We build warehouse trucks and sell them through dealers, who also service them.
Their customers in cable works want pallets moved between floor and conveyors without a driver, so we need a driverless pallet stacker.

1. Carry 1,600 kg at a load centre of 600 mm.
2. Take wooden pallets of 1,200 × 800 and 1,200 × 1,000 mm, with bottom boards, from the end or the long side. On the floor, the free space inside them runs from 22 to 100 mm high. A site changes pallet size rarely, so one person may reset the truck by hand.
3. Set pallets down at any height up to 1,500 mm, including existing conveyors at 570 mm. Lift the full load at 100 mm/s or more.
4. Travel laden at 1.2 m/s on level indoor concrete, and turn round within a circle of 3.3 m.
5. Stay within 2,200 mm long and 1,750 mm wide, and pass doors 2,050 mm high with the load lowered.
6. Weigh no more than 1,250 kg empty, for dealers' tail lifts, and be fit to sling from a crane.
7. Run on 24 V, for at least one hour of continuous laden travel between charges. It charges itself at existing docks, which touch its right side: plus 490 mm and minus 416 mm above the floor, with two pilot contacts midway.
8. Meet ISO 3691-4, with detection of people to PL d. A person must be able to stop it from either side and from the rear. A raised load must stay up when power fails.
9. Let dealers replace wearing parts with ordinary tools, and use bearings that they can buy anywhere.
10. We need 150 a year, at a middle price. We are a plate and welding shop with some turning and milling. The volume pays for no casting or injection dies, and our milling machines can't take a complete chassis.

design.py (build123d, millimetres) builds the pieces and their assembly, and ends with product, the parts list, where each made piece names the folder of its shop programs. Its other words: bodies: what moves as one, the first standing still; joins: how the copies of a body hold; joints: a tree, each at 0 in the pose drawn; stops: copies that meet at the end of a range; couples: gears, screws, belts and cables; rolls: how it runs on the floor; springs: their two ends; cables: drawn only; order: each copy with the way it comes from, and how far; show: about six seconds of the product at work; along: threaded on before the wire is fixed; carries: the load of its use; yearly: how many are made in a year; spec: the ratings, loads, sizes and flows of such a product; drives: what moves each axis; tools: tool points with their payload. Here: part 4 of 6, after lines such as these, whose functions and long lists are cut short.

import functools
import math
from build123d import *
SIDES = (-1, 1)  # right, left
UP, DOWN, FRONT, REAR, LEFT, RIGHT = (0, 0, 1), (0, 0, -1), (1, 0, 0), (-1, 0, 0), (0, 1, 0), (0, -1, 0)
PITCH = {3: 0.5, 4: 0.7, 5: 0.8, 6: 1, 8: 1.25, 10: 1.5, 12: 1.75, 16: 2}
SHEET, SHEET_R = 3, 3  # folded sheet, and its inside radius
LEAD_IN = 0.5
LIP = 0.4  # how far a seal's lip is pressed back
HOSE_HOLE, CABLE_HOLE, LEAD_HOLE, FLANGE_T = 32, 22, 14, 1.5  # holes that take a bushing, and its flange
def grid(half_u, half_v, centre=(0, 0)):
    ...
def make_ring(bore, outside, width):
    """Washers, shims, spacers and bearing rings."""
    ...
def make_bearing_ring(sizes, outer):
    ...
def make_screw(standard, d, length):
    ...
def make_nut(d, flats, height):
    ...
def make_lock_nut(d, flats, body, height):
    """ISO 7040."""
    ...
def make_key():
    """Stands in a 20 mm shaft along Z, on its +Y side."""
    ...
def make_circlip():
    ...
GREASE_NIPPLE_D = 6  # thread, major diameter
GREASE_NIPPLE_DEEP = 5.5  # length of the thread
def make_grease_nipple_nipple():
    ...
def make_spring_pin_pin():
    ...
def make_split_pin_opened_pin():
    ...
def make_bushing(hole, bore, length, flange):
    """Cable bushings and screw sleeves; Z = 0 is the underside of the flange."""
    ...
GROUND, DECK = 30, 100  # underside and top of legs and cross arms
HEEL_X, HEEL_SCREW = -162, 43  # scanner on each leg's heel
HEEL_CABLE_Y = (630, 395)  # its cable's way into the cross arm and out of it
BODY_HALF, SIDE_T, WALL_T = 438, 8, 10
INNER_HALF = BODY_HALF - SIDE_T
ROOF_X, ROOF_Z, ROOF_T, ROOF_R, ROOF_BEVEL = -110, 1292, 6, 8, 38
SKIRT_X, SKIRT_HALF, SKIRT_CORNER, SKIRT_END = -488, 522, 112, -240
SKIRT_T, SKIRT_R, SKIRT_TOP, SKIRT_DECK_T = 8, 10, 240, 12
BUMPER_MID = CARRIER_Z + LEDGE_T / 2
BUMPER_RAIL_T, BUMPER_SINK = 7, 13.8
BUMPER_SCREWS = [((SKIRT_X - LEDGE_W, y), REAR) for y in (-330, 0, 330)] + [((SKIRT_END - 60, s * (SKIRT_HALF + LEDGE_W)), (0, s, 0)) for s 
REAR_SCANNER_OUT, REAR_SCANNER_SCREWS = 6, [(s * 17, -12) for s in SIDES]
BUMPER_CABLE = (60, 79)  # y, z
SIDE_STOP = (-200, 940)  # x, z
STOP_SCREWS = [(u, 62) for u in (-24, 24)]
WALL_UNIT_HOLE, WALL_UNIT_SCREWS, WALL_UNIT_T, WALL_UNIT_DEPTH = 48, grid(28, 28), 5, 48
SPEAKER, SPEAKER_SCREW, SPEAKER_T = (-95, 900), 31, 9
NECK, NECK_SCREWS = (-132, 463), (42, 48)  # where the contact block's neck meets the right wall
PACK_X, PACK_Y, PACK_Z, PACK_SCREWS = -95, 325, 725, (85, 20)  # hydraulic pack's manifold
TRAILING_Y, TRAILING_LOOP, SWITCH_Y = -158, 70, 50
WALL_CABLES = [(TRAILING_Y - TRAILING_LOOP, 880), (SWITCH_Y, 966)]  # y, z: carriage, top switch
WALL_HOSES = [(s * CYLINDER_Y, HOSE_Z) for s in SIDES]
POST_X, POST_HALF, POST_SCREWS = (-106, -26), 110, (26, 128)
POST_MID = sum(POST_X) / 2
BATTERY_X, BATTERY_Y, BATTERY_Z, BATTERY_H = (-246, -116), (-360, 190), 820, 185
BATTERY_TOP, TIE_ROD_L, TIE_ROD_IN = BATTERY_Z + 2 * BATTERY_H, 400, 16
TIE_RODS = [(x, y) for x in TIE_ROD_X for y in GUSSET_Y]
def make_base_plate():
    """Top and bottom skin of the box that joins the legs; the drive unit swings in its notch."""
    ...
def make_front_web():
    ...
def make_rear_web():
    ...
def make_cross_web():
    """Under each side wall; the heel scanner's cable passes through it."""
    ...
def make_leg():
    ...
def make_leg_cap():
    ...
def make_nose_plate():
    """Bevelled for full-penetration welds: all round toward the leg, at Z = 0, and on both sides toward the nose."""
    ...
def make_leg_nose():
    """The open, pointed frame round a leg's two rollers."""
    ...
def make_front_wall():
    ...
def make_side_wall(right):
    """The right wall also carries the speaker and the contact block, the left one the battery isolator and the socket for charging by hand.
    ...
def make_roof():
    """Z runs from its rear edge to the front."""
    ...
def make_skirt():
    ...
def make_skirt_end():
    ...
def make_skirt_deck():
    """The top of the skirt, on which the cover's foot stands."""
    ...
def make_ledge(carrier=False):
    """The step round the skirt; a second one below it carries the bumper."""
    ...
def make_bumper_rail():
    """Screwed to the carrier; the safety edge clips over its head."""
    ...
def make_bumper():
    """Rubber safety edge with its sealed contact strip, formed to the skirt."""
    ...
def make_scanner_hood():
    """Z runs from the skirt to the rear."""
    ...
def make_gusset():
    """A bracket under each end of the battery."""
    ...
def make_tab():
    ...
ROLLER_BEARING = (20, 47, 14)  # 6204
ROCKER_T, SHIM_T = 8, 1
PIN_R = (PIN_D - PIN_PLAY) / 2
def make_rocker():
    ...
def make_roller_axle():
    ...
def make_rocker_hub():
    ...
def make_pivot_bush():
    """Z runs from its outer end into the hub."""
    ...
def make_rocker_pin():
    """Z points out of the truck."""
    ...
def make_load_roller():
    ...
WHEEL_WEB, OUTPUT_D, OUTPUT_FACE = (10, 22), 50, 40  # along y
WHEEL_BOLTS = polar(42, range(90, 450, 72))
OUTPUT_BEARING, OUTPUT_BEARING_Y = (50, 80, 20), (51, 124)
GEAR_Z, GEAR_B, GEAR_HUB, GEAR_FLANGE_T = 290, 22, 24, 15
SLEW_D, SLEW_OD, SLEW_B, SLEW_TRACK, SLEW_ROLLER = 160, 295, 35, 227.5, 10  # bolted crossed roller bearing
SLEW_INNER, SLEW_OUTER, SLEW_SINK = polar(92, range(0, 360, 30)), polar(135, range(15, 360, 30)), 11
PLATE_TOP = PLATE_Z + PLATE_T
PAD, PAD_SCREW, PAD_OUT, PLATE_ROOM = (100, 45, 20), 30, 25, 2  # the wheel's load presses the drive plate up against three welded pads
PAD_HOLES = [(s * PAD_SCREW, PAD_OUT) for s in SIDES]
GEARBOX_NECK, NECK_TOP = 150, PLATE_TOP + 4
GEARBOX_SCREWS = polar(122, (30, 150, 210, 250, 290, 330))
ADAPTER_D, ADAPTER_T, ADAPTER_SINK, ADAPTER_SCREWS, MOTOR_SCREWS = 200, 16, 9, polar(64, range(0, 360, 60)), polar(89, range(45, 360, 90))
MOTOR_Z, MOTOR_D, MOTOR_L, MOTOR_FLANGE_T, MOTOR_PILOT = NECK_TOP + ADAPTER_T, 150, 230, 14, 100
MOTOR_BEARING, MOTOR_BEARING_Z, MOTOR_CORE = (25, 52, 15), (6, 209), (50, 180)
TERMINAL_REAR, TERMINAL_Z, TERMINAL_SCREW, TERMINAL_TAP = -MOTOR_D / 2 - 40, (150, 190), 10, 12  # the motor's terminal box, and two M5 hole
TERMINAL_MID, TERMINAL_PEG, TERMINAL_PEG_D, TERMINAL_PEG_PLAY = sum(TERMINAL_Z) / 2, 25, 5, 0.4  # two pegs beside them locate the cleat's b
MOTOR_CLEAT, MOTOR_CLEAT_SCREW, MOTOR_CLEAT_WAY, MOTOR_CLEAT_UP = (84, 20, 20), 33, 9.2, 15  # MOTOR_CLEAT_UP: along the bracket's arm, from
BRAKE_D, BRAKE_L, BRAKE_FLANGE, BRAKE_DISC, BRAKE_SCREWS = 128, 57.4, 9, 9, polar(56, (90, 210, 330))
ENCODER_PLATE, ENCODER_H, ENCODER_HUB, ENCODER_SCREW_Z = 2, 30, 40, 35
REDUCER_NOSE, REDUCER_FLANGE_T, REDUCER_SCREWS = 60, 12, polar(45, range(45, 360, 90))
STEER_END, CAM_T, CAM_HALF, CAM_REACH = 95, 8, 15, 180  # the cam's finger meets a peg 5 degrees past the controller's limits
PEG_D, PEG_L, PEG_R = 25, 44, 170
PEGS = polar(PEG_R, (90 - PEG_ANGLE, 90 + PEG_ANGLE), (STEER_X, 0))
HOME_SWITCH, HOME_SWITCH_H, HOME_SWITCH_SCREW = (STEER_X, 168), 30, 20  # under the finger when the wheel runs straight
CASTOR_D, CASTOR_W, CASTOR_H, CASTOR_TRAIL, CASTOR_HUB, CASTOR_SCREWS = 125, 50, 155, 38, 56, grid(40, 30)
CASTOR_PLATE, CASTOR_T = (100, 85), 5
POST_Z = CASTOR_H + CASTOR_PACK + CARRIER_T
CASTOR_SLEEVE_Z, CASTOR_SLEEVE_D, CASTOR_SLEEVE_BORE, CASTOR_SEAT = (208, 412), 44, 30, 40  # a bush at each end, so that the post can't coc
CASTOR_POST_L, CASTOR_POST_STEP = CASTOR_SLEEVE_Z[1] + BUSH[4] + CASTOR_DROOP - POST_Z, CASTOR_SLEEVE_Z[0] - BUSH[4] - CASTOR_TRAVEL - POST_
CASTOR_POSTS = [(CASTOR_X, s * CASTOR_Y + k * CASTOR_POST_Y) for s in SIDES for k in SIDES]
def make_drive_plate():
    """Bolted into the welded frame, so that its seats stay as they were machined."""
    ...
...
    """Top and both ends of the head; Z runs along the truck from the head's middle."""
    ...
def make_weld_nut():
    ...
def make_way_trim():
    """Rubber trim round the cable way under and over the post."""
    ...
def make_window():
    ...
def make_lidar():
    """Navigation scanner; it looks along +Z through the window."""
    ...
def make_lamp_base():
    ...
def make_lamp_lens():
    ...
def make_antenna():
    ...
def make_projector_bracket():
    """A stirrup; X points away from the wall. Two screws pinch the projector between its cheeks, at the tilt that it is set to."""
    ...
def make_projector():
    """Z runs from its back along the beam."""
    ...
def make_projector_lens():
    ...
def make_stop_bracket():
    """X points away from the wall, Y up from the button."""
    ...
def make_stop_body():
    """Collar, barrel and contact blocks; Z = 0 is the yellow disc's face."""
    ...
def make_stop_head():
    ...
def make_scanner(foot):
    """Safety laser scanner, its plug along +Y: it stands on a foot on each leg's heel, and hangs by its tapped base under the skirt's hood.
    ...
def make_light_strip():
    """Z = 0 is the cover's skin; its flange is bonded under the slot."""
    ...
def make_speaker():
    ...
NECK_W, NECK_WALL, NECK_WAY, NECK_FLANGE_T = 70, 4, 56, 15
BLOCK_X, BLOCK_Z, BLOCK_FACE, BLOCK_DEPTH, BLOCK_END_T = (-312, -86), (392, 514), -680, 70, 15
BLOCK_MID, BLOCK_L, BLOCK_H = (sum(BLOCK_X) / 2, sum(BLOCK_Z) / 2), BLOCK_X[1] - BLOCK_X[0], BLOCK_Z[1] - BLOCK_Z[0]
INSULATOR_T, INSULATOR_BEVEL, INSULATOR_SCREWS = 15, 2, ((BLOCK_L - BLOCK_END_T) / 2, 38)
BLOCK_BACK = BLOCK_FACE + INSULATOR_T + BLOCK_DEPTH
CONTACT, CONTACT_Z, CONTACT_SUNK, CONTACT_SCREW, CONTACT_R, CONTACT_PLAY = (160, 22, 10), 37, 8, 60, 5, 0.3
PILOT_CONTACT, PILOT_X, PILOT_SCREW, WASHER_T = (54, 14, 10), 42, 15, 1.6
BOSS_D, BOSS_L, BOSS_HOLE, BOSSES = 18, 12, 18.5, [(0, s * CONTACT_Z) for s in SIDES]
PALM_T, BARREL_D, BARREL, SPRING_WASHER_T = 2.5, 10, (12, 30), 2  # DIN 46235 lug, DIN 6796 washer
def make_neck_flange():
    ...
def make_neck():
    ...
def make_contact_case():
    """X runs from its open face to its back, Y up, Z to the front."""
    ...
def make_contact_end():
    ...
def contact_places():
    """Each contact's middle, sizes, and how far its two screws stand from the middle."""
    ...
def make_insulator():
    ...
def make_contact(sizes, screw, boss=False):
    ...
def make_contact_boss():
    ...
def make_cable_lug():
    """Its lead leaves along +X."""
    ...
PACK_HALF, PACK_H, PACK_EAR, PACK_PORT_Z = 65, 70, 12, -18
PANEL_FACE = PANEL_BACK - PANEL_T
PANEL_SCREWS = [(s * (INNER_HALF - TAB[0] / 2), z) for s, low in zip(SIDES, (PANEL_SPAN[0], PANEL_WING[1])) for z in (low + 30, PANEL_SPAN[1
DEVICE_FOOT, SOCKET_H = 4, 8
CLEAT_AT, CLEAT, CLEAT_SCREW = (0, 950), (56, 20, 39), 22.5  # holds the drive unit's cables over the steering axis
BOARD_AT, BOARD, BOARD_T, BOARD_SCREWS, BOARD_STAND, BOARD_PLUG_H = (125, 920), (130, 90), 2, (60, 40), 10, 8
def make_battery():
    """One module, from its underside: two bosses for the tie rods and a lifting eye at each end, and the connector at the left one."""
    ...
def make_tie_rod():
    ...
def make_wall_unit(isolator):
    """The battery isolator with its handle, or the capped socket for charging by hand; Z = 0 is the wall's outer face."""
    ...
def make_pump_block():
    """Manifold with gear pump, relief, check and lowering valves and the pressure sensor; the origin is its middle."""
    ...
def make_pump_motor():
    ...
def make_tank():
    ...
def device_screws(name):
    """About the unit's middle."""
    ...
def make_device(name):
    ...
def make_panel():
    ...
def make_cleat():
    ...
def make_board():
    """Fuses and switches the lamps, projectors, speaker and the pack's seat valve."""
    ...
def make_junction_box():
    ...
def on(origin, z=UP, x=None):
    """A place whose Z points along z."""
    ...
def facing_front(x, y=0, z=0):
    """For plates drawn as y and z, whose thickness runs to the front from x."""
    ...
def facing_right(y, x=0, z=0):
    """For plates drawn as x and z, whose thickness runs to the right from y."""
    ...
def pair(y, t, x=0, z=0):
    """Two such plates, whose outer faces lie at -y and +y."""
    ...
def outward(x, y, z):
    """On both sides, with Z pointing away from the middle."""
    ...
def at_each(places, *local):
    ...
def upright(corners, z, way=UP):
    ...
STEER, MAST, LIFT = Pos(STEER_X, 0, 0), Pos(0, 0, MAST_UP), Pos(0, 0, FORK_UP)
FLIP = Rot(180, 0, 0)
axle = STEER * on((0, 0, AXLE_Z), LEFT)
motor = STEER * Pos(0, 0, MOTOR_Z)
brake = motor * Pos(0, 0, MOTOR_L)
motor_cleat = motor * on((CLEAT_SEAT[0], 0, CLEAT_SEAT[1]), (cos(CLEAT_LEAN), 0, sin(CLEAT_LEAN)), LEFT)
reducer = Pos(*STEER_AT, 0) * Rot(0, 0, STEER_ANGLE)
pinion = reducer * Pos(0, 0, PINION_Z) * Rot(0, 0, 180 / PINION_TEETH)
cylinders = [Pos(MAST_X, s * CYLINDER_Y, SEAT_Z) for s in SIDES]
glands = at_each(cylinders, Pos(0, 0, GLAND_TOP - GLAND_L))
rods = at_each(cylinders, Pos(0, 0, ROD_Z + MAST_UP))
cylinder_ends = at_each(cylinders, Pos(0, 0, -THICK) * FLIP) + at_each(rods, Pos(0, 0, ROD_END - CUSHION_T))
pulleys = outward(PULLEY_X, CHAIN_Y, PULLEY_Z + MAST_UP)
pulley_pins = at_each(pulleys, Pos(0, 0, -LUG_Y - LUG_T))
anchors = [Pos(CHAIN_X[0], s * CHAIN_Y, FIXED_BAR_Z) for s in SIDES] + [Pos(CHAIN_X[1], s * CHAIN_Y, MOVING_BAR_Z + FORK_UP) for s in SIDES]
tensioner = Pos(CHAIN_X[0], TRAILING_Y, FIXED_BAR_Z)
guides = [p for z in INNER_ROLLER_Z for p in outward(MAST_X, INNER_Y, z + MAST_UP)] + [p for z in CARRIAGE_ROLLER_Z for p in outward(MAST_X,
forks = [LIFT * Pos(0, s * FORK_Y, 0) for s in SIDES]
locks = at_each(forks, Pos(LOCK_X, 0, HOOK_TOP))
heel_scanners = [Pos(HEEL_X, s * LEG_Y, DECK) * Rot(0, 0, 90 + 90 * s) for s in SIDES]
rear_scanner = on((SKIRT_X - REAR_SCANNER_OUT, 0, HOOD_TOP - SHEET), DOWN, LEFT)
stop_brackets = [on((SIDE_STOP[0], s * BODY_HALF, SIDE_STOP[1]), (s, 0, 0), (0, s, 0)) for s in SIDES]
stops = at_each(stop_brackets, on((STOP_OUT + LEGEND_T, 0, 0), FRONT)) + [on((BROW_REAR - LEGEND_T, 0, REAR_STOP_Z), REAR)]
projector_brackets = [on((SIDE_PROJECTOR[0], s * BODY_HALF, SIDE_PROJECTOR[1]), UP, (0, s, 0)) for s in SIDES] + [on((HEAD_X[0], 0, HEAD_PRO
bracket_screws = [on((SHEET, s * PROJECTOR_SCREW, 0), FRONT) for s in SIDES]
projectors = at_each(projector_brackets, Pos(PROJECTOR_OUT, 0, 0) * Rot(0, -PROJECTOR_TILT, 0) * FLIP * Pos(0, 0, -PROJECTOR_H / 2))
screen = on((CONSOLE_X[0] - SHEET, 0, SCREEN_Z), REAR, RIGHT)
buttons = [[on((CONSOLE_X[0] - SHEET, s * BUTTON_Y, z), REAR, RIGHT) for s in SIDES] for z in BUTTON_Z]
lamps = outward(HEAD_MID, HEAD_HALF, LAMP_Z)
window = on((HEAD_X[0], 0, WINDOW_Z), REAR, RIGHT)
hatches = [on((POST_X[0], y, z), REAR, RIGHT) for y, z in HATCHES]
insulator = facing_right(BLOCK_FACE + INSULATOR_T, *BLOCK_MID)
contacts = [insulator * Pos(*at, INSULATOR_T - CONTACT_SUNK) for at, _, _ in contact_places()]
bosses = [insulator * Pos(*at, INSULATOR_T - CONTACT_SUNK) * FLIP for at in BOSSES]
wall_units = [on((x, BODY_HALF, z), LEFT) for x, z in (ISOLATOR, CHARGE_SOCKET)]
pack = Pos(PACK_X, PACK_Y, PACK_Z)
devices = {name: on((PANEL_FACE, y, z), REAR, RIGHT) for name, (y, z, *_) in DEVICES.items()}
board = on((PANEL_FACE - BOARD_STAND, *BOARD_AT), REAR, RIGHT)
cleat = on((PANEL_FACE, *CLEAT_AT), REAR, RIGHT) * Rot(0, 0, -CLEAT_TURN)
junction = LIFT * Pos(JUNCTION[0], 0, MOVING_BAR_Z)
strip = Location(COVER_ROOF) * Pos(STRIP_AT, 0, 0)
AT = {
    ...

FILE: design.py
    "Castor post": upright(CASTOR_POSTS, POST_Z),
    "Castor sleeve": upright(CASTOR_POSTS, CASTOR_SLEEVE_Z[0]),
    "Castor bush": [on((*at, z), way) for at in CASTOR_POSTS for z, way in zip(CASTOR_SLEEVE_Z, (DOWN, UP))],
    "Post washer": upright(CASTOR_POSTS, POST_Z + CASTOR_POST_L),
    "Outer rail": [Pos(MAST_X, s * OUTER_Y, DECK) * Rot(0, 0, 90 + 90 * s) for s in SIDES],
    "Mast tie": [Pos(0, y, MAST_TIE_Z) for y in (-OUTER_Y, OUTER_Y - MAST_TIE_W)],
    "Sling lug": pair(OUTER_Y - 4, SLING_T),
    "Fixed bar": [Pos(0, 0, FIXED_BAR_Z - THICK)],
    "Cylinder seat": [p * Pos(0, 0, -THICK) * Rot(0, 0, 90 - 90 * s) for p, s in zip(cylinders, SIDES)],
    "Cylinder guide": [p * Pos(0, 0, CLAMP_Z - SEAT_Z) * Rot(0, 0, 90 - 90 * s) for p, s in zip(cylinders, SIDES)],
    "Cylinder foot": cylinders,
    "Ball washer": cylinders + at_each(rods, Pos(0, 0, ROD_L + BALL_H) * FLIP),
    "End cushion": cylinder_ends,
    "Foot washer": at_each(cylinder_ends[:2], Pos(0, 0, CUSHION_T)),
    "Rod washer": at_each(cylinder_ends[2:], Pos(0, 0, CUSHION_T)),
    "Cylinder tube": at_each(cylinders, Pos(0, 0, FOOT_L)),
    "Cylinder head": at_each(cylinders, Pos(0, 0, SLEEVE_Z)),
    "Gland": glands,
    "Rod seal": at_each(glands, Pos(0, 0, SEAL_Z + 1)),
    "Wiper": at_each(glands, Pos(0, 0, GLAND_L - WIPER_L)),
    "Gland O-ring": at_each(glands, Pos(0, 0, O_RING_Z)),
    "Rod": rods,
    "Rod stop": at_each(rods, Pos(0, 0, -ROD_STOP_L)),
    "Burst valve": at_each(cylinders, on((PORT_X, 0, PORT_Z), REAR)),
    "Bleed plug": at_each(cylinders, on((HEAD_D / 2 - 0.3, 0, SLEEVE_Z + BLEED_Z), FRONT)),
    "Inner rail": [MAST * Pos(MAST_X, s * INNER_Y, DECK) * Rot(0, 0, 90 + 90 * s) for s in SIDES],
    "Lower tie": [MAST * facing_front(MAST_REAR, RAIL_H - INNER_Y, LOWER_TIE_Z[0])],
    "Top plate": [MAST * Pos(0, 0, INNER_TOP)],
    "Wire end": [Pos(WIRE_X, 0, DECK) * FLIP],
    "Guide stub": guides,
    "Pulley lug": [facing_right(s * CHAIN_Y + y, PULLEY_X, PULLEY_Z + MAST_UP) for s in SIDES for y in (-LUG_Y, LUG_Y + LUG_T)],
    "Chain pulley": pulleys,
    "Pulley bearing inner": at_each(pulleys, FLIP * Pos(0, 0, PULLEY_SEAT), Pos(0, 0, PULLEY_SEAT)),
    "Pulley spacer": at_each(pulleys, Pos(0, 0, -PULLEY_SEAT)),
    "Pulley shim": at_each(pulleys, FLIP * Pos(0, 0, PULLEY_W / 2), Pos(0, 0, PULLEY_W / 2)) + [pulleys[0] * Pos(0, 0, LUG_Y + LUG_T)],
    "Long pulley pin": pulley_pins[:1],
    "Pulley pin": pulley_pins[1:],
    "Cable sheave": outward(PULLEY_X, -TRAILING_Y + 0.1, PULLEY_Z + MAST_UP)[:1],
    "Chain anchor": anchors,
    "Anchor pin": at_each(anchors, on((0, -ANCHOR_D / 2, ANCHOR_PIN_Z), LEFT)),
    "Anchor clip": at_each(anchors, on((0, ANCHOR_GRIP + 0.05 - ANCHOR_D / 2, ANCHOR_PIN_Z), LEFT)),
    "Anchor nut": anchors + [place * Pos(0, 0, -THICK - k * NUT_16[2]) * FLIP for k in (0, 1) for place in anchors],
    "Split pin": at_each(anchors, on((0, ANCHOR_TIP_D / 2, SPLIT_PIN_Z), LEFT)),
    "Cable keeper": [facing_right(TRAILING_Y + KEEPER_T / 2, PULLEY_X, PULLEY_Z + MAST_UP)],
    "Tension sleeve": [tensioner],
    "Tension spring": [tensioner * Pos(0, 0, TENSION_SEAT)],
    "Tension washer": [tensioner * Pos(0, 0, TENSION_TOP)],
    "Cable gland": [tensioner * Pos(0, 0, TENSION_TOP + TENSION_WASHER[2]), LIFT * Pos(CHAIN_X[1], TRAILING_Y, MOVING_BAR_Z)],
    "Height sensor": [LIFT * Pos(WIRE_X, 0, MOVING_BAR_Z - THICK) * FLIP],
    "Top switch": [Pos(TOP_SWITCH_X, SWITCH_Y, FIXED_BAR_Z)],
    "Cheek": [LIFT * p for p in pair(CHEEK_Y, CHEEK_T)],
    "Moving bar": [LIFT * Pos(0, 0, MOVING_BAR_Z - THICK)],
    "Upper fork bar": [LIFT * facing_front(BAR_X - THICK, 0, BAR_Z[1])],
    "Lower fork bar": [LIFT * on((BAR_X - THICK, 0, BAR_Z[0]), FRONT, RIGHT)],
    "Side bar": [LIFT * p for p in pair(BAR_HALF + SIDE_BAR_T, SIDE_BAR_T)],
    "Sensor plate": [LIFT * facing_front(BAR_X)],
    "Junction box": [junction],
    "Fork": forks,
    "Lead potting": forks,
    "Lock body": locks,
    "Tip sensor": at_each(forks, Pos(TIP_SENSOR_X, 0, TIP_SENSOR_Z) * FLIP),
    "Photocell": [LIFT * on((PALLET_SENSOR_X, 0, PALLET_SENSOR_Z), FRONT)],
    "Cover": [Pos()],
    "Light strip": [strip],
    "Post foot": [Pos(POST_MID, 0, ROOF_Z)],
    "Post": [Pos(POST_MID, 0, POST_BASE)],
    "Hatch": hatches,
    "Console hood": [facing_front(CONSOLE_X[0])],
    "Console floor": [Pos(0, 0, CONSOLE_Z[0])],
    "Console back": [on((CONSOLE_X[1], 0, 0), REAR, RIGHT), facing_front(CONSOLE_X[1] - SHEET)],
    "Console face": [facing_front(CONSOLE_X[0] - SHEET)],
    "Console spacer": [screen * Pos(*at, -SHEET) * FLIP for at in grid(*SCREEN_SCREWS)],
    "Screen case": [screen],
    "Push button": buttons[0],
    "Key switch": buttons[1],
    "Button nut": at_each(buttons[0] + buttons[1], Pos(0, 0, -SHEET) * FLIP),
    "Head tray": [facing_right(0)],
    "Head lid": [facing_front(HEAD_MID)],
    "Head window": [window],
    "Navigation scanner": [window * Pos(0, 0, -SHEET)],
    "Lamp base": lamps,
    "Lamp nut": at_each(lamps, Pos(0, 0, -SHEET) * FLIP),
    "Antenna": [Pos(HEAD_MID, 0, HEAD_Z[1])],
    "Panel nut": [Pos(HEAD_MID, 0, HEAD_Z[1] - SHEET) * FLIP, LIFT * on((BAR_X + SENSOR_PLATE_T, 0, PALLET_SENSOR_Z), FRONT), LIFT * on((BAR_X, 0, PALLET_SENSOR_Z), REAR)],
    "Projector bracket": projector_brackets,
    "Projector": projectors,
    "Stop bracket": stop_brackets,
    "Stop body": stops,
    "Stop disc": at_each(stops, Pos(0, 0, -LEGEND_T)),
    "Stop nut": [p * Pos(0, 0, -LEGEND_T - t) * FLIP for p, t in zip(stops, (SHEET, SHEET, COVER_T + 0.05))],
    "Heel scanner": heel_scanners,
    "Rear scanner": [rear_scanner],
    "Speaker": [on((SPEAKER[0], -INNER_HALF, SPEAKER[1]), LEFT)],
    "Neck flange": [facing_right(-BODY_HALF, *NECK)],
    "Neck": [facing_right(-BODY_HALF - NECK_FLANGE_T, *NECK)],
    "Contact case": [on((BLOCK_MID[0], BLOCK_FACE + INSULATOR_T, BLOCK_MID[1]), FRONT, LEFT)],
    "Contact end": [facing_front(x, BLOCK_FACE + INSULATOR_T, BLOCK_MID[1]) for x in (BLOCK_X[0], BLOCK_X[1] - BLOCK_END_T)],
    "Insulator": [insulator],
    "Charging strip": contacts[:2],
    "Pilot contact": contacts[2:],
    "Contact boss": bosses,
    "Cable lug": at_each(bosses, Pos(0, 0, BOSS_L)),
    "Lug washer": at_each(bosses, Pos(0, 0, BOSS_L + PALM_T)),
    "Isolator": wall_units[:1],
    "Charge socket": wall_units[1:],
    "Battery": [Pos(0, 0, BATTERY_Z + k * BATTERY_H) for k in (0, 1)],
    "Tie rod": upright(TIE_RODS, BATTERY_Z - TIE_ROD_IN + TIE_ROD_L),
    "Battery nut": upright(TIE_RODS, BATTERY_TOP),
    "Pump block": [pack],
    "Electrical plate": [facing_front(PANEL_FACE)],
    **{name: [place] for name, place in devices.items()},
    "Output board": [board],
    "Board spacer": [board * Pos(*at, -BOARD_STAND) for at in grid(*BOARD_SCREWS)],
    "Bushing": upright([(HEEL_X, s * y) for y in HEEL_CABLE_Y for s in SIDES], DECK) + upright([(HEEL_X, s * HEEL_CABLE_Y[1]) for s in SIDES], PLATE_TOP)
    + [on((-WALL_T, y, z), REAR) for y, z in WALL_CABLES] + [on((SIDE_STOP[0], s * INNER_HALF, SIDE_STOP[1]), (0, -s, 0)) for s in SIDES] + [on((POST_X[0], 0, POST_CABLE_Z), REAR)],
    "Small bushing": at_each(projector_brackets, on((SHEET, 0, 0), FRONT)) + outward(POST_LEAD_X, POST_HALF, POST_CABLE_Z) + [on((SKIRT_X + SKIRT_T, *BUMPER_CABLE), FRONT)],
    "Hose bushing": [on((0, y, z), FRONT) for y, z in WALL_HOSES],
    "Cover sleeve": [p for z in COVER_SCREW_Z for p in outward(COVER_SCREW_X, BODY_HALF + COVER_SLEEVE, z)],
    "Weld nut": upright(grid(*HEAD_SCREWS, (HEAD_MID, 0)), TRAY_TOP - SHEET),
    "Lock nut": at_each(at_each(projector_brackets[2:], *bracket_screws), Pos(0, 0, -2 * SHEET) * FLIP),
    "Way trim": [Pos(POST_MID, 0, ROOF_Z - ROOF_T) * FLIP, Pos(POST_MID, 0, HEAD_Z[0] + SHEET)],
    "Neck bushing": [on((NECK[0], -INNER_HALF, NECK[1]), LEFT), on((NECK[0], BLOCK_BACK - SHEET, NECK[1]), RIGHT)],
    "Cable cleat": [cleat],
    "Contact washer": [insulator * Pos(x + s * screw, y) * FLIP for (x, y), _, screw in contact_places() for s in SIDES],
}
SHARED = {  # parts of one unit, and what sits on the same spot
    "Roller bearing outer": "Roller bearing inner", "Pulley bearing outer": "Pulley bearing inner", "Slewing ring inner": "Slewing ring outer",
    "Motor stator": "Motor housing", "Motor rotor": "Motor housing", "Brake disc": "Brake body", "Encoder hub": "Encoder body",
    "Castor spring": "Castor post", "Guide roller": "Guide stub", "Lock pin": "Lock body", "Screen glass": "Screen case", "Lamp lens": "Lamp base",
    "Projector lens": "Projector", "Stop head": "Stop body", "Pump motor": "Pump block", "Tank": "Pump block", "Cone washer": "Ball washer",
}
AT |= {name: AT[other] for name, other in SHARED.items()}


def over(places, corners, z, flip=False):
    """Screws at these corners of each place."""
    return [place * Pos(*corner, z) * (FLIP if flip else Pos()) for place in places for corner in corners]


CAP, BUTTON, SUNK, GRUB = "ISO4762", "ISO7380", "ISO10642", "ISO4026"
in_line = lambda half: [(s * half, 0) for s in SIDES]
in_column = lambda half: [(0, s * half) for s in SIDES]
SCREWS = {
    "Pad screw": (CAP, 12, 40, over(AT["Plate pad"], PAD_HOLES, PAD[2])),
    "Outer ring screw": (CAP, 10, 45, over([STEER], SLEW_OUTER, PLATE_TOP)),
    "Inner ring screw": (CAP, 10, 35, over([STEER], SLEW_INNER, GEAR_Z + SLEW_SINK, True)),
    "Gearbox screw": (CAP, 10, 35, over([STEER], GEARBOX_SCREWS, GEAR_Z - GEAR_FLANGE_T, True)),
    "Wheel bolt": (CAP, 12, 25, over([axle], WHEEL_BOLTS, WHEEL_WEB[0], True)),
    "Adapter screw": (CAP, 8, 25, over([STEER], ADAPTER_SCREWS, MOTOR_Z - ADAPTER_SINK)),
    "Motor screw": (CAP, 8, 25, over([motor], MOTOR_SCREWS[2:], MOTOR_FLANGE_T)),
    "Cam screw": (CAP, 8, 35, over(AT["Steering cam"], MOTOR_SCREWS[:2], CAM_T)),
    "Cleat bracket screw with thread lock": (CAP, 5, 12, [motor * on((TERMINAL_REAR - SHEET, s * TERMINAL_SCREW, TERMINAL_MID), REAR) for s in SIDES]),
    "Steered cleat screw": (CAP, 5, 25, over([motor_cleat], in_line(MOTOR_CLEAT_SCREW), -SHEET, True)),
    "Peg screw": (CAP, 12, 65, upright(PEGS, PLATE_TOP + PEG_L)),
    "Home switch screw": (CAP, 4, 12, over(AT["Home switch"], in_line(HOME_SWITCH_SCREW), 4)),
    "Brake screw": (CAP, 6, 70, over([brake], BRAKE_SCREWS, BRAKE_L + ENCODER_PLATE)),
    "Encoder screw": (GRUB, 4, 5, at_each(AT["Encoder hub"], on((-10, 0, ENCODER_SCREW_Z), REAR))),
    "Reducer screw": (CAP, 6, 25, over([reducer], REDUCER_SCREWS, PLATE_TOP + REDUCER_FLANGE_T)),
    "Pinion screw": (CAP, 8, 20, over([pinion], [(0, 0)], -2, True)),
    "Castor screw": (CAP, 8, 30, over(AT["Castor plate"], CASTOR_SCREWS, -CASTOR_T, True)),
    "Rebound screw": (CAP, 12, 25, over(AT["Post washer"], [(0, 0)], 4)),
    "Pulley pin screw": (GRUB, 6, 16, at_each(AT["Pulley lug"], on((0, -PIN_R - 16, LUG_T / 2), RIGHT))),
    "Foot screw": (CAP, 12, 25, over(AT["Foot washer"], [(0, 0)], 4)),
    "Rod stop screw": (CAP, 12, 30, over(AT["Rod stop"], [(0, 0)], ROD_STOP_SINK, True)),
    "Rod screw": (CAP, 12, 25, over(AT["Rod washer"], [(0, 0)], 4)),
    "Side bar screw": (CAP, 12, 35, [p for z in SIDE_BAR_SCREW_Z for p in outward(BAR_X - THICK / 2, BAR_HALF + SIDE_BAR_T, z + FORK_UP)]),
    "Sensor plate screw": (BUTTON, 6, 16, over(AT["Sensor plate"], [(s * SENSOR_PLATE_SCREW, z) for s in SIDES for z in SIDE_BAR_SCREW_Z], SENSOR_PLATE_T)),
    "Junction screw": (CAP, 4, 12, over([junction], in_column(JUNCTION[2] / 2 + 7), 4)),
    "Mast sensor screw": (CAP, 4, 12, over(AT["Height sensor"], in_column(HEIGHT_SENSOR_SCREW), 4) + over(AT["Top switch"], in_column(TOP_SWITCH_SCREW), 4)),
    "Tip sensor screw": (CAP, 3, 16, over(AT["Tip sensor"], in_line(TIP_SENSOR_SCREW), TIP_SENSOR[2])),
    "Bumper screw": (SUNK, 6, 20, [on((*at, BUMPER_MID), way) * Pos(0, 0, BUMPER_RAIL_T - 0.2) for at, way in BUMPER_SCREWS]),
    "Heel scanner screw": (CAP, 5, 12, over(heel_scanners, in_line(HEEL_SCREW), 5)),
    "Rear scanner screw": (BUTTON, 4, 10, over([rear_scanner], REAR_SCANNER_SCREWS, -SHEET, True)),
    "Cover screw": (BUTTON, 6, 16, at_each(AT["Cover sleeve"], Pos(0, 0, FLANGE_T))),
    "Post screw": (CAP, 8, 16, over(AT["Post foot"], grid(*POST_SCREWS), -ROOF_T, True)),
    "Hatch screw": (BUTTON, 4, 8, over(hatches, grid(*HATCH_SCREWS), SHEET)),
    "Screen screw": (CAP, 4, 50, over([screen], grid(*SCREEN_SCREWS), SCREEN_BEZEL[2])),
    "Lid screw": (BUTTON, 4, 10, upright(grid(*HEAD_SCREWS, (HEAD_MID, 0)), HEAD_Z[1])),
    "Window screw": (BUTTON, 4, 16, over([window], grid(*WINDOW_SCREWS), SHEET)),
    "Projector bracket screw": (BUTTON, 5, 10, at_each(projector_brackets[:2], *bracket_screws)),

    "Head bracket screw": (BUTTON, 5, 16, at_each(projector_brackets[2:], *bracket_screws)),
    "Projector screw": (BUTTON, 6, 12, at_each(projector_brackets, *outward(PROJECTOR_OUT, PROJECTOR_W / 2 + SHEET, 0))),
    "Stop bracket screw": (BUTTON, 5, 10, at_each(stop_brackets, *[on((SHEET, v, u), FRONT) for u, v in STOP_SCREWS])),
    "Speaker screw": (BUTTON, 4, 16, over(AT["Speaker"], grid(SPEAKER_SCREW, SPEAKER_SCREW), -SIDE_T, True)),
    "Neck screw": (CAP, 8, 20, over(AT["Neck flange"], grid(*NECK_SCREWS), -SIDE_T, True)),
    "Insulator screw": (CAP, 5, 16, over([insulator], grid(*INSULATOR_SCREWS), INSULATOR_T - CONTACT_SUNK)),
    "Contact screw": (CAP, 6, 16, at_each(AT["Contact washer"], Pos(0, 0, WASHER_T))),
    "Lug screw": (CAP, 8, 25, at_each(AT["Lug washer"], Pos(0, 0, SPRING_WASHER_T))),
    "Wall unit screw": (BUTTON, 5, 12, over(wall_units, WALL_UNIT_SCREWS, WALL_UNIT_T)),
    "Pack screw": (CAP, 8, 20, [on((-WALL_T - PACK_EAR, y, z), REAR) for y, z in grid(*PACK_SCREWS, (PACK_Y, PACK_Z))]),
    "Plate screw": (CAP, 8, 16, [on((PANEL_FACE, y, z), REAR) for y, z in PANEL_SCREWS]),
    "Device screw": (CAP, 5, 10, [p for name, place in devices.items() for p in over([place], device_screws(name), DEVICE_FOOT)]),
    "Cleat screw": (CAP, 5, 45, over([cleat], in_line(CLEAT_SCREW), CLEAT[2])),
    "Board screw": (CAP, 3, 16, over([board], grid(*BOARD_SCREWS), BOARD_T)),
}
AT |= {name: screw[3] for name, screw in SCREWS.items()}


def copies(name, piece):
    return [place * piece for place in AT[name]]


def screws(name):
    return copies(name, make_screw(*SCREWS[name][:3]))


if __name__ == "__main__":
    assembly = Compound(children=[
        *copies("Base plate", make_base_plate()),  # Base plate
        *copies("Front web", make_front_web()),  # Front web
        *copies("Rear web", make_rear_web()),  # Rear web
        *copies("Cross web", make_cross_web()),  # Cross web
        *copies("Leg", make_leg()),  # Leg
        *copies("Leg cap", make_leg_cap()),  # Leg cap
        *copies("Nose plate", make_nose_plate()),  # Nose plate
        *copies("Leg nose", make_leg_nose()),  # Leg nose
        *copies("Front wall", make_front_wall()),  # Front wall
        *copies("Right wall", make_side_wall(True)),  # Right wall
        *copies("Left wall", make_side_wall(False)),  # Left wall
        *copies("Roof", make_roof()),  # Roof
        *copies("Drive plate", make_drive_plate()),  # Drive plate
        *copies("Plate pad", make_plate_pad()),  # Plate pad
        *copies("Skirt", make_skirt()),  # Skirt
        *copies("Skirt end", make_skirt_end()),  # Skirt end
        *copies("Skirt deck", make_skirt_deck()),  # Skirt deck
        *copies("Ledge", make_ledge()),  # Ledge
        *copies("Bumper carrier", make_ledge(True)),  # Bumper carrier
        *copies("Scanner hood", make_scanner_hood()),  # Scanner hood
        *copies("Battery gusset", make_gusset()),  # Battery gusset
        *copies("Panel tab", make_tab()),  # Panel tab
        *copies("Rocker", make_rocker()),  # Rocker
        *copies("Rocker hub", make_rocker_hub()),  # Rocker hub
        *copies("Rocker pin", make_rocker_pin()),  # Rocker pin
        *copies("Roller axle", make_roller_axle()),  # Roller axle
        *copies("Steering gear", make_steering_gear()),  # Steering gear
        *copies("Steering pinion", make_steering_pinion()),  # Steering pinion
        *copies("Motor adapter", make_motor_adapter()),  # Motor adapter
        *copies("Steering cam", make_steering_cam()),  # Steering cam
        *copies("Cleat bracket", make_cleat_bracket()),  # Cleat bracket
        *copies("Castor carrier", make_castor_carrier()),  # Castor carrier
        *copies("Castor shim", make_castor_shim()),  # Castor shim
        *copies("Castor post", make_castor_post()),  # Castor post
        *copies("Castor sleeve", make_castor_sleeve()),  # Castor sleeve
        *copies("Castor spring", make_castor_spring()),  # Castor spring
        *copies("Outer rail", make_rail(OUTER_TOP - DECK)),  # Outer rail
        *copies("Mast tie", make_mast_tie()),  # Mast tie
        *copies("Sling lug", make_sling_lug()),  # Sling lug
        *copies("Fixed bar", make_fixed_bar()),  # Fixed bar
        *copies("Cylinder seat", make_cylinder_seat()),  # Cylinder seat
        *copies("Cylinder guide", make_cylinder_guide()),  # Cylinder guide
        *copies("Cylinder foot", make_cylinder_foot()),  # Cylinder foot
        *copies("Cylinder tube", make_cylinder_tube()),  # Cylinder tube
        *copies("Cylinder head", make_cylinder_head()),  # Cylinder head
        *copies("Gland", make_gland()),  # Gland
        *copies("Rod", make_rod()),  # Rod
        *copies("Rod stop", make_rod_stop()),  # Rod stop
        *copies("Inner rail", make_rail(INNER_TOP - DECK)),  # Inner rail
        *copies("Lower tie", make_lower_tie()),  # Lower tie
        *copies("Top plate", make_top_plate()),  # Top plate
        *copies("Pulley lug", make_pulley_lug()),  # Pulley lug
        *copies("Chain pulley", make_chain_pulley()),  # Chain pulley
        *copies("Long pulley pin", make_pulley_pin(True)),  # Long pulley pin
        *copies("Pulley pin", make_pulley_pin(False)),  # Pulley pin
        *copies("Cable sheave", make_cable_sheave()),  # Cable sheave
        *copies("Cable keeper", make_cable_keeper()),  # Cable keeper
        *copies("Tension sleeve", make_tension_sleeve()),  # Tension sleeve
        *copies("Tension spring", make_tension_spring()),  # Tension spring
        *copies("Chain anchor", make_chain_anchor()),  # Chain anchor
        *copies("Cheek", make_cheek()),  # Cheek
        *copies("Moving bar", make_moving_bar()),  # Moving bar
        *copies("Upper fork bar", make_fork_bar(True)),  # Upper fork bar
        *copies("Lower fork bar", make_fork_bar(False)),  # Lower fork bar
        *copies("Side bar", make_side_bar()),  # Side bar
        *copies("Sensor plate", make_sensor_plate()),  # Sensor plate
        *copies("Cover", make_cover()),  # Cover
        *copies("Post foot", make_post_foot()),  # Post foot
        *copies("Post", make_post()),  # Post
        *copies("Hatch", make_hatch()),  # Hatch
        *copies("Console hood", make_console_hood()),  # Console hood
        *copies("Console floor", make_console_floor()),  # Console floor
        *copies("Console back", make_console_back()),  # Console back
        *copies("Console face", make_console_face()),  # Console face
        *copies("Head tray", make_head_tray()),  # Head tray
        *copies("Head lid", make_head_lid()),  # Head lid
        *copies("Head window", make_window()),  # Head window
        *copies("Projector bracket", make_projector_bracket()),  # Projector bracket
        *copies("Stop bracket", make_stop_bracket()),  # Stop bracket
        *copies("Neck flange", make_neck_flange()),  # Neck flange
        *copies("Neck", make_neck()),  # Neck
        *copies("Contact case", make_contact_case()),  # Contact case
        *copies("Contact end", make_contact_end()),  # Contact end
        *copies("Insulator", make_insulator()),  # Insulator
        *copies("Charging strip", make_contact(CONTACT, CONTACT_SCREW, boss=True)),  # Charging strip
        *copies("Pilot contact", make_contact(PILOT_CONTACT, PILOT_SCREW)),  # Pilot contact
        *copies("Contact boss", make_contact_boss()),  # Contact boss
        *copies("Electrical plate", make_panel()),  # Electrical plate
        *copies("Output board", make_board()),  # Output board
        *copies("Bumper", make_bumper()),  # Bumper
        *copies("Bumper rail", make_bumper_rail()),  # Bumper rail
        *copies("Load roller", make_load_roller()),  # Load roller
        *copies("Roller bearing inner", make_bearing_ring(ROLLER_BEARING, False)),  # Roller bearing inner
        *copies("Roller bearing outer", make_bearing_ring(ROLLER_BEARING, True)),  # Roller bearing outer
        *copies("Roller shim", make_ring(20.2, 28, SHIM_T)),  # Roller shim
        *copies("Pivot bush", make_pivot_bush()),  # Pivot bush
        *copies("Grease nipple", make_grease_nipple_nipple()),  # Grease nipple
        *copies("Spring pin", make_spring_pin_pin()),  # Spring pin
        *copies("Circlip", make_circlip()),  # Circlip
        *copies("Slewing ring outer", make_slew_ring(True)),  # Slewing ring outer
        *copies("Slewing ring inner", make_slew_ring(False)),  # Slewing ring inner
        *copies("Steering motor", make_steering_motor()),  # Steering motor
        *copies("Steering shaft", make_steering_shaft()),  # Steering shaft
        *copies("Pinion washer", make_ring(8.4, 24, 2)),  # Pinion washer
        *copies("Key", make_key()),  # Key
        *copies("Gearbox housing", make_gearbox_housing()),  # Gearbox housing
        *copies("Input pinion", make_input_pinion()),  # Input pinion
        *copies("Layshaft", make_layshaft()),  # Layshaft
        *copies("Output shaft", make_output_shaft()),  # Output shaft
        *copies("Output bearing", make_ring(*OUTPUT_BEARING)),  # Output bearing
        *copies("Output seal", make_ring(OUTPUT_D - 4 * LIP, 72 + 2 * LIP, 8)),  # Output seal
        *copies("Wheel centre", make_wheel_centre()),  # Wheel centre
        *copies("Drive tyre", make_tyre()),  # Drive tyre
        *copies("Motor housing", make_motor_housing()),  # Motor housing
        *copies("Motor stator", make_motor_stator()),  # Motor stator
        *copies("Motor rotor", make_motor_rotor()),  # Motor rotor
        *copies("Motor bearing", make_ring(*MOTOR_BEARING)),  # Motor bearing
        *copies("Brake body", make_brake_body()),  # Brake body
        *copies("Brake disc", make_brake_disc()),  # Brake disc
        *copies("Encoder body", make_encoder_body()),  # Encoder body
        *copies("Encoder hub", make_encoder_hub()),  # Encoder hub
        *copies("Stop peg", make_ring(13, PEG_D, PEG_L)),  # Stop peg
        *copies("Home switch", make_home_switch()),  # Home switch
        *copies("Castor plate", make_castor_plate()),  # Castor plate
        *copies("Castor fork", make_castor_fork()),  # Castor fork
        *copies("Castor wheel", make_castor_wheel()),  # Castor wheel
        *copies("Castor bush", make_castor_bush()),  # Castor bush
        *copies("Post washer", make_ring(13.5, 44, 4)),  # Post washer
        *copies("Foot washer", make_ring(13.5, 44, 4)),  # Foot washer
        *copies("Rod washer", make_ring(13.5, 44, 4)),  # Rod washer
        *copies("End cushion", make_ring(BALL_BORE, 44, CUSHION_T)),  # End cushion
        *copies("Ball washer", make_spherical_washer(True)),  # Ball washer
        *copies("Cone washer", make_spherical_washer(False)),  # Cone washer
        *copies("Rod seal", make_rod_seal()),  # Rod seal
        *copies("Wiper", make_ring(ROD_D - LIP, SEAL[1] + LIP, WIPER_L)),  # Wiper
        *copies("Gland O-ring", make_o_ring()),  # Gland O-ring
        *copies("Burst valve", make_burst_valve()),  # Burst valve
        *copies("Bleed plug", make_screw(GRUB, BLEED_D, BLEED_L)),  # Bleed plug
        *copies("Guide stub", make_guide_stub()),  # Guide stub
        *copies("Guide roller", make_guide_roller()),  # Guide roller
        *copies("Pulley bearing inner", make_bearing_ring(PULLEY_BEARING, False)),  # Pulley bearing inner
        *copies("Pulley bearing outer", make_bearing_ring(PULLEY_BEARING, True)),  # Pulley bearing outer
        *copies("Pulley spacer", make_ring(25.2, 35, 2 * PULLEY_SEAT)),  # Pulley spacer
        *copies("Pulley shim", make_ring(25.2, 35, SHIM_T)),  # Pulley shim
        *copies("Anchor pin", make_anchor_pin()),  # Anchor pin
        *copies("Anchor clip", make_anchor_clip()),  # Anchor clip
        *copies("Anchor nut", make_nut(*NUT_16)),  # Anchor nut
        *copies("Split pin", make_split_pin_opened_pin()),  # Split pin
        *copies("Height sensor", make_height_sensor()),  # Height sensor
        *copies("Wire end", make_wire_end()),  # Wire end
        *copies("Cable gland", make_cable_gland()),  # Cable gland
        *copies("Tension washer", make_ring(*TENSION_WASHER)),  # Tension washer
        *copies("Top switch", make_top_switch()),  # Top switch
        *copies("Junction box", make_junction_box()),  # Junction box
        *copies("Fork", make_fork()),  # Fork
        *copies("Lead potting", make_lead_potting()),  # Lead potting
        *copies("Lock body", make_lock_body()),  # Lock body
        *copies("Lock pin", make_lock_pin()),  # Lock pin
        *copies("Photocell", make_photocell()),  # Photocell
        *copies("Tip sensor", make_tip_sensor()),  # Tip sensor
        *copies("Light strip", make_light_strip()),  # Light strip
        *copies("Console spacer", make_ring(4.3, 8, POST_X[0] - CONSOLE_X[0])),  # Console spacer
        *copies("Screen case", make_screen_case()),  # Screen case
        *copies("Screen glass", make_screen_glass()),  # Screen glass
        *copies("Push button", make_button(False)),  # Push button
        *copies("Key switch", make_button(True)),  # Key switch
        *copies("Button nut", make_nut(BUTTON_D, 22, 4)),  # Button nut
        *copies("Navigation scanner", make_lidar()),  # Navigation scanner
        *copies("Lamp base", make_lamp_base()),  # Lamp base
        *copies("Lamp lens", make_lamp_lens()),  # Lamp lens
        *copies("Lamp nut", make_nut(LAMP_STUD, 26, 6)),  # Lamp nut
        *copies("Antenna", make_antenna()),  # Antenna
        *copies("Panel nut", make_nut(12, 17, 4)),  # Panel nut
        *copies("Projector", make_projector()),  # Projector
        *copies("Projector lens", make_projector_lens()),  # Projector lens
        *copies("Stop body", make_stop_body()),  # Stop body
        *copies("Stop head", make_stop_head()),  # Stop head
        *copies("Stop disc", make_ring(STOP_HOLE, 70, LEGEND_T)),  # Stop disc
        *copies("Stop nut", make_nut(22, 27, 6)),  # Stop nut
        *copies("Heel scanner", make_scanner(True)),  # Heel scanner
        *copies("Rear scanner", make_scanner(False)),  # Rear scanner
        *copies("Speaker", make_speaker()),  # Speaker
        *copies("Battery", make_battery()),  # Battery
        *copies("Tie rod", make_tie_rod()),  # Tie rod
        *copies("Battery nut", make_lock_nut(8, 13, 6.8, 9.2)),  # Battery nut
        *copies("Isolator", make_wall_unit(True)),  # Isolator
        *copies("Charge socket", make_wall_unit(False)),  # Charge socket
        *copies("Pump block", make_pump_block()),  # Pump block
        *copies("Pump motor", make_pump_motor()),  # Pump motor
        *copies("Tank", make_tank()),  # Tank
        *copies("Computer", make_device("Computer")),  # Computer
        *copies("Safety controller", make_device("Safety controller")),  # Safety controller
        *copies("Network switch", make_device("Network switch")),  # Network switch
        *copies("Main fuse", make_device("Main fuse")),  # Main fuse
        *copies("Main contactor", make_device("Main contactor")),  # Main contactor
        *copies("Charge contactor", make_device("Charge contactor")),  # Charge contactor
        *copies("Traction drive", make_device("Traction drive")),  # Traction drive
        *copies("Steering drive", make_device("Steering drive")),  # Steering drive
        *copies("DC converter", make_device("DC converter")),  # DC converter
        *copies("Pump contactor", make_device("Pump contactor")),  # Pump contactor
        *copies("Pump controller", make_device("Pump controller")),  # Pump controller
        *copies("Branch fuses", make_device("Branch fuses")),  # Branch fuses
        *copies("Minus bar", make_device("Minus bar")),  # Minus bar
        *copies("Board spacer", make_ring(3.2, 6, BOARD_STAND)),  # Board spacer
        *copies("Bushing", make_bushing(CABLE_HOLE, 17, 8, 26)),  # Bushing
        *copies("Small bushing", make_bushing(LEAD_HOLE, 11, 8, 18)),  # Small bushing
        *copies("Hose bushing", make_bushing(HOSE_HOLE, 26, 8, 38)),  # Hose bushing
        *copies("Cover sleeve", make_bushing(COVER_HOLE - 0.6, 6.4, COVER_SLEEVE, 16)),  # Cover sleeve
        *copies("Contact washer", make_ring(6.4, 12, WASHER_T)),  # Contact washer
        *copies("Cable lug", make_cable_lug()),  # Cable lug
        *copies("Lug washer", make_ring(8.4, BOSS_D, SPRING_WASHER_T)),  # Lug washer
        *copies("Weld nut", make_weld_nut()),  # Weld nut
        *copies("Lock nut", make_lock_nut(5, 8, 4.7, 6.2)),  # Lock nut
        *copies("Way trim", make_way_trim()),  # Way trim
        *copies("Neck bushing", make_bushing(NECK_WAY, NECK_WAY - 6, 8, NECK_WAY + 5)),  # Neck bushing
        *copies("Cable cleat", make_cleat()),  # Cable cleat
        *copies("Steered cable cleat", make_motor_cleat()),  # Steered cable cleat
        *screws("Pad screw"),  # Pad screw
        *screws("Outer ring screw"),  # Outer ring screw
        *screws("Inner ring screw"),  # Inner ring screw
        *screws("Gearbox screw"),  # Gearbox screw
        *screws("Wheel bolt"),  # Wheel bolt
        *screws("Adapter screw"),  # Adapter screw
        *screws("Motor screw"),  # Motor screw
        *screws("Cam screw"),  # Cam screw
        *screws("Cleat bracket screw with thread lock"),  # Cleat bracket screw with thread lock
        *screws("Steered cleat screw"),  # Steered cleat screw
        *screws("Peg screw"),  # Peg screw
        *screws("Home switch screw"),  # Home switch screw
        *screws("Brake screw"),  # Brake screw
        *screws("Encoder screw"),  # Encoder screw
        *screws("Reducer screw"),  # Reducer screw
        *screws("Pinion screw"),  # Pinion screw
        *screws("Castor screw"),  # Castor screw
        *screws("Rebound screw"),  # Rebound screw
        *screws("Pulley pin screw"),  # Pulley pin screw
        *screws("Foot screw"),  # Foot screw
        *screws("Rod stop screw"),  # Rod stop screw
        *screws("Rod screw"),  # Rod screw
        *screws("Side bar screw"),  # Side bar screw
        *screws("Sensor plate screw"),  # Sensor plate screw
        *screws("Junction screw"),  # Junction screw
        *screws("Mast sensor screw"),  # Mast sensor screw
        *screws("Tip sensor screw"),  # Tip sensor screw
        *screws("Bumper screw"),  # Bumper screw
        *screws("Heel scanner screw"),  # Heel scanner screw
        *screws("Rear scanner screw"),  # Rear scanner screw
        *screws("Cover screw"),  # Cover screw
        *screws("Post screw"),  # Post screw
        *screws("Hatch screw"),  # Hatch screw
        *screws("Screen screw"),  # Screen screw
        *screws("Lid screw"),  # Lid screw
        *screws("Window screw"),  # Window screw
        *screws("Projector bracket screw"),  # Projector bracket screw
        *screws("Head bracket screw"),  # Head bracket screw
        *screws("Projector screw"),  # Projector screw
        *screws("Stop bracket screw"),  # Stop bracket screw
        *screws("Speaker screw"),  # Speaker screw
        *screws("Neck screw"),  # Neck screw
        *screws("Insulator screw"),  # Insulator screw
        *screws("Contact screw"),  # Contact screw
        *screws("Lug screw"),  # Lug screw
        *screws("Wall unit screw"),  # Wall unit screw
        *screws("Pack screw"),  # Pack screw
        *screws("Plate screw"),  # Plate screw
        *screws("Device screw"),  # Device screw
        *screws("Cleat screw"),  # Cleat screw
        *screws("Board screw"),  # Board screw
    ])


# ---------------------------------------------------------------- pieces
GREY, JET, BLACK, ZINC, BRIGHT = "#46484c paint", "black paint", "blackened steel", "zinc steel", "steel"
S450, S355, S235, C45 = "structural steel S450", "structural steel S355", "mild steel S235", "steel C45"
MADE = {  # material and finish
    "Base plate": (S355, GREY),
    "Front web": (S355, GREY),
    "Rear web": (S355, GREY),
    "Cross web": (S355, GREY),
    "Leg": (S355, GREY),
    "Leg cap": (S355, GREY),
    "Nose plate": (S355, GREY),
    "Leg nose": (S235, GREY),
    "Front wall": (S355, GREY),
    "Right wall": (S355, GREY),
    "Left wall": (S355, GREY),
    "Roof": (S235, GREY),
    "Drive plate": (S355, GREY),
    "Plate pad": (S355, GREY),
    "Skirt": (S235, GREY),
    "Skirt end": (S235, GREY),
    "Skirt deck": (S355, GREY),
    "Ledge": (S355, GREY),
    "Bumper carrier": (S355, GREY),
    "Scanner hood": (S235, GREY),
    "Battery gusset": (S355, GREY),
    "Panel tab": (S355, GREY),
    "Rocker": (S355, ZINC),
    "Rocker hub": (S355, BLACK),
    "Rocker pin": (C45, BLACK),
    "Roller axle": (C45, BLACK),
    "Steering gear": (C45, BLACK),
    "Steering pinion": ("alloy steel 42CrMo4", BLACK),
    "Motor adapter": (C45, BLACK),
    "Steering cam": (S355, ZINC),
    "Castor carrier": (S355, ZINC),
    "Castor shim": (S235, ZINC),
    "Castor post": (C45, BLACK),
    "Castor sleeve": (S355, BLACK),
    "Castor spring": ("spring steel", BLACK),
    "Outer rail": (S450, GREY),
    "Mast tie": (S355, GREY),
    "Sling lug": (S355, GREY),
    "Fixed bar": (S355, GREY),
    "Cylinder seat": (S355, GREY),
    "Cylinder guide": (S355, GREY),
    "Cylinder foot": (S355, GREY),
    "Cylinder tube": (S355, GREY),
    "Cylinder head": (S355, GREY),
    "Gland": ("cast iron", BLACK),
    "Rod": ("hardened shaft steel", "chrome"),
    "Rod stop": ("cast iron", BLACK),
    "Inner rail": (S450, GREY),
    "Lower tie": (S355, GREY),
    "Top plate": (S355, GREY),
    "Pulley lug": (S355, GREY),
    "Chain pulley": ("alloy steel 42CrMo4", ZINC),
    "Long pulley pin": (C45, BLACK),
    "Pulley pin": (C45, BLACK),
    "Cable sheave": ("acetal (POM)", "white plastic"),
    "Cable keeper": (S355, GREY),
    "Tension sleeve": ("brass C360", "brass"),
    "Tension spring": ("spring steel", BLACK),
    "Chain anchor": ("alloy steel 42CrMo4", BLACK),
    "Cheek": (S355, GREY),
    "Moving bar": (S355, GREY),
    "Upper fork bar": (S355, GREY),
    "Lower fork bar": (S355, GREY),
    "Side bar": (S355, GREY),
    "Sensor plate": (S235, GREY),
    "Cover": ("ABS", "#e9a400 paint"),
    "Post foot": (S235, GREY),
    "Post": (S235, GREY),
    "Hatch": (S235, JET),
    "Console hood": (S235, GREY),
    "Console floor": (S235, GREY),
    "Console back": (S235, GREY),
    "Console face": (S235, GREY),
    "Head tray": (S235, GREY),
    "Head lid": (S235, GREY),
    "Head window": ("acrylic", "#101012 plastic"),
    "Projector bracket": (S355, GREY),
    "Stop bracket": (S355, GREY),
    "Neck flange": (S355, GREY),
    "Neck": (S235, GREY),
    "Contact case": (S235, GREY),
    "Contact end": (S355, GREY),
    "Insulator": ("phenolic laminate", "#4f9a55 plastic"),
    "Charging strip": ("copper", "copper"),
    "Pilot contact": ("copper", "copper"),
    "Contact boss": ("copper", "copper"),
    "Electrical plate": ("aluminium 5052-H32", "aluminium"),
    "Output board": ("FR4", "green plastic"),
    "Cleat bracket": (S235, ZINC),
}


def thread(d, start, way, length, male=False, pitch=None):
    return {"male": male, "d": d, "pitch": pitch or PITCH[d], "from": list(start), "to": list(Vector(start) + Vector(way) * length)}


def taps(d, corners, z, way, length):
    return [thread(d, (*corner, z), way, length) for corner in corners]


def fine(d, z, way, length, male=False, pitch=FINE_PITCH):
    return [thread(d, (0, 0, z), way, length, male, pitch)]


def unit(name, material, finish, grams, threads=None):
    return {"bought": name, "material": material, "finish": finish, "grams": grams} | ({"threads": threads} if threads else {})


SLEW = "bolted crossed roller bearing 160 x 295 x 35, static 173 kN"
STEERING_MOTOR = "servo gear motor 24 V 400 W, safety-rated absolute encoder, planetary reducer 50:1"
GEARBOX = "upright spur and bevel gearbox 22:1 for a 230 wheel, 1,500 kg"
WHEEL = "drive wheel 230 x 75, polyurethane on cast iron, 5 bolts"
MOTOR = "AC traction motor 24 V 1.5 kW, 2,590 rpm, 5.5 N m"
BRAKE = "fail-safe motor brake, spring-applied, 14 N m, 24 V 30 W, bore 20, with hand release"
ENCODER = "safety-rated hollow-shaft incremental encoder 58, bore 10, 1024 lines, two channels"
CASTOR = "heavy swivel castor 125 x 50, polyurethane on cast iron, holes 80 x 60, 500 kg"
GUIDE = "combined mast roller 88.4, crowned R3000, on a weld stub, sealed, side roller set by shims"
SPHERICAL = "spherical washer with its conical seat, DIN 6319 C 21 and D 23.2, hardened"
LOCK = "index plunger M16x1.5, pin 8, travel 8, with a rest position"
DISPLAY = "touch panel 10 inch, 24 V 8 W"
LAMP = "amber LED warning lamp 24 V 3 W, stud M20x1.5"
PROJECTOR = "red LED line projector 24 V 10 W"
STOP = "one-piece emergency stop, 22 mm, head 40, twist release, 2 NC, plug-in lead"
SCANNER = "safety laser scanner 270 degrees, 5 m, type 3, PL d, two safe outputs, switched fields, 24 V 4 W"
PACK = ("hydraulic power pack 24 V 3 kW, gear pump 10 L/min, 16 MPa, relief at 18.5, check valve, proportional lowering valve behind a seat valve, "
        "flow limiter, pressure sensor, 3.5 L tank with filler and strainer")
BOUGHT = {
    "Bumper": unit("safety contact edge 40 x 56, two channels, clip-on foot", "rubber EPDM", "black rubber", 2100),
    "Bumper rail": unit("clip rail 22 x 7 for the safety edge, supplied bent and drilled", "aluminium 6063-T6", "aluminium", 550),
    "Load roller": unit("load roller 80 x 70, polyurethane on steel, 750 kg", "steel", "#7a3b22 plastic", 850),
    "Roller bearing inner": {"bought": "BEARING 6204"},
    "Roller bearing outer": {"bought": "BEARING 6204"},
    "Roller shim": unit("shim ring DIN 988 20 x 28 x 1", "steel", BRIGHT, 2),
    "Pivot bush": unit("wrapped bronze bush 25 x 28 x 25 with grease pockets, ISO 3547", "phosphor bronze", "bronze", 27),
    "Grease nipple": unit("grease nipple M6, DIN 71412 A, straight", ZINC, ZINC, 3.1, [thread(GREASE_NIPPLE_D, (0, 0, 0), DOWN, GREASE_NIPPLE_DEEP, True)]),
    "Spring pin": unit("slotted spring pin ISO 8752 5 x 40, heavy duty, 17.54 kN", "spring steel", BLACK, 3.7),
    "Circlip": unit("shaft circlip DIN 471 25 x 1.2, groove 23.9 x 1.3", "spring steel", BLACK, 2) | {"flexible": True},
    "Slewing ring outer": unit(SLEW, "bearing steel 100Cr6", BRIGHT, 6546, taps(10, SLEW_OUTER, SLEW_B, DOWN, SLEW_B)),
    "Slewing ring inner": unit(SLEW, "bearing steel 100Cr6", BRIGHT, 4854, taps(10, SLEW_INNER, 0, UP, SLEW_B)),
    "Steering motor": unit(STEERING_MOTOR, "aluminium", "black paint", 3300),
    "Steering shaft": unit(STEERING_MOTOR, "steel", BRIGHT, 300, taps(8, [(0, 0)], LEAD_IN, UP, 19.5)),
    "Pinion washer": unit("large washer ISO 7093 M8", "steel", ZINC, 6),
    "Key": unit("parallel key DIN 6885 B 6 x 6 x 18", C45, BRIGHT, 5),
    "Gearbox housing": unit(GEARBOX, "cast iron", "#26282b paint", 15500, taps(8, ADAPTER_SCREWS, NECK_TOP, DOWN, 22)),
    "Input pinion": unit(GEARBOX, "case-hardening steel 16MnCr5", BRIGHT, 700),
    "Layshaft": unit(GEARBOX, "case-hardening steel 16MnCr5", BRIGHT, 1900),
    "Output shaft": unit(GEARBOX, "case-hardening steel 16MnCr5", BRIGHT, 4300, taps(12, WHEEL_BOLTS, WHEEL_WEB[1], UP, OUTPUT_FACE - WHEEL_WEB[1])),
    "Output bearing": unit(GEARBOX, "bearing steel 100Cr6", BRIGHT, 370),  # tapered rollers 32010
    "Output seal": unit(GEARBOX, "rubber NBR", "black rubber", 20),
    "Wheel centre": unit(WHEEL, "cast iron", "#26282b paint", 5000),
    "Drive tyre": unit(WHEEL, "polyurethane", "#7a3b22 plastic", 1200),

    "Motor housing": unit(MOTOR, "aluminium", "aluminium", 4200, taps(6, BRAKE_SCREWS, MOTOR_L, DOWN, 15)
                          + [thread(5, (TERMINAL_REAR, s * TERMINAL_SCREW, TERMINAL_MID), FRONT, TERMINAL_TAP) for s in SIDES]),
    "Motor stator": unit(MOTOR, "electrical steel M400-50A", "copper", 9500),
    "Motor rotor": unit(MOTOR, "steel", BRIGHT, 5600),
    "Motor bearing": unit(MOTOR, "bearing steel 100Cr6", BRIGHT, 130),  # 6205
    "Brake body": unit(BRAKE, S235, ZINC, 3200),
    "Brake disc": unit(BRAKE, "steel", "dark grey", 255),
    "Encoder body": unit(ENCODER, "aluminium", "black paint", 240),
    "Encoder hub": unit(ENCODER, "stainless steel 303", BRIGHT, 70, [thread(4, (-10, 0, ENCODER_SCREW_Z), FRONT, 5)]),
    "Stop peg": unit("spacer sleeve M12, 25 x 44", "steel", ZINC, 124),
    "Home switch": unit("safety-rated inductive proximity switch, block, 8 mm, 24 V", "PBT-GF30", "yellow plastic", 70),
    "Castor plate": unit(CASTOR, ZINC, ZINC, 430),
    "Castor fork": unit(CASTOR, ZINC, ZINC, 720),
    "Castor wheel": unit(CASTOR, "polyurethane", "grey", 1800),
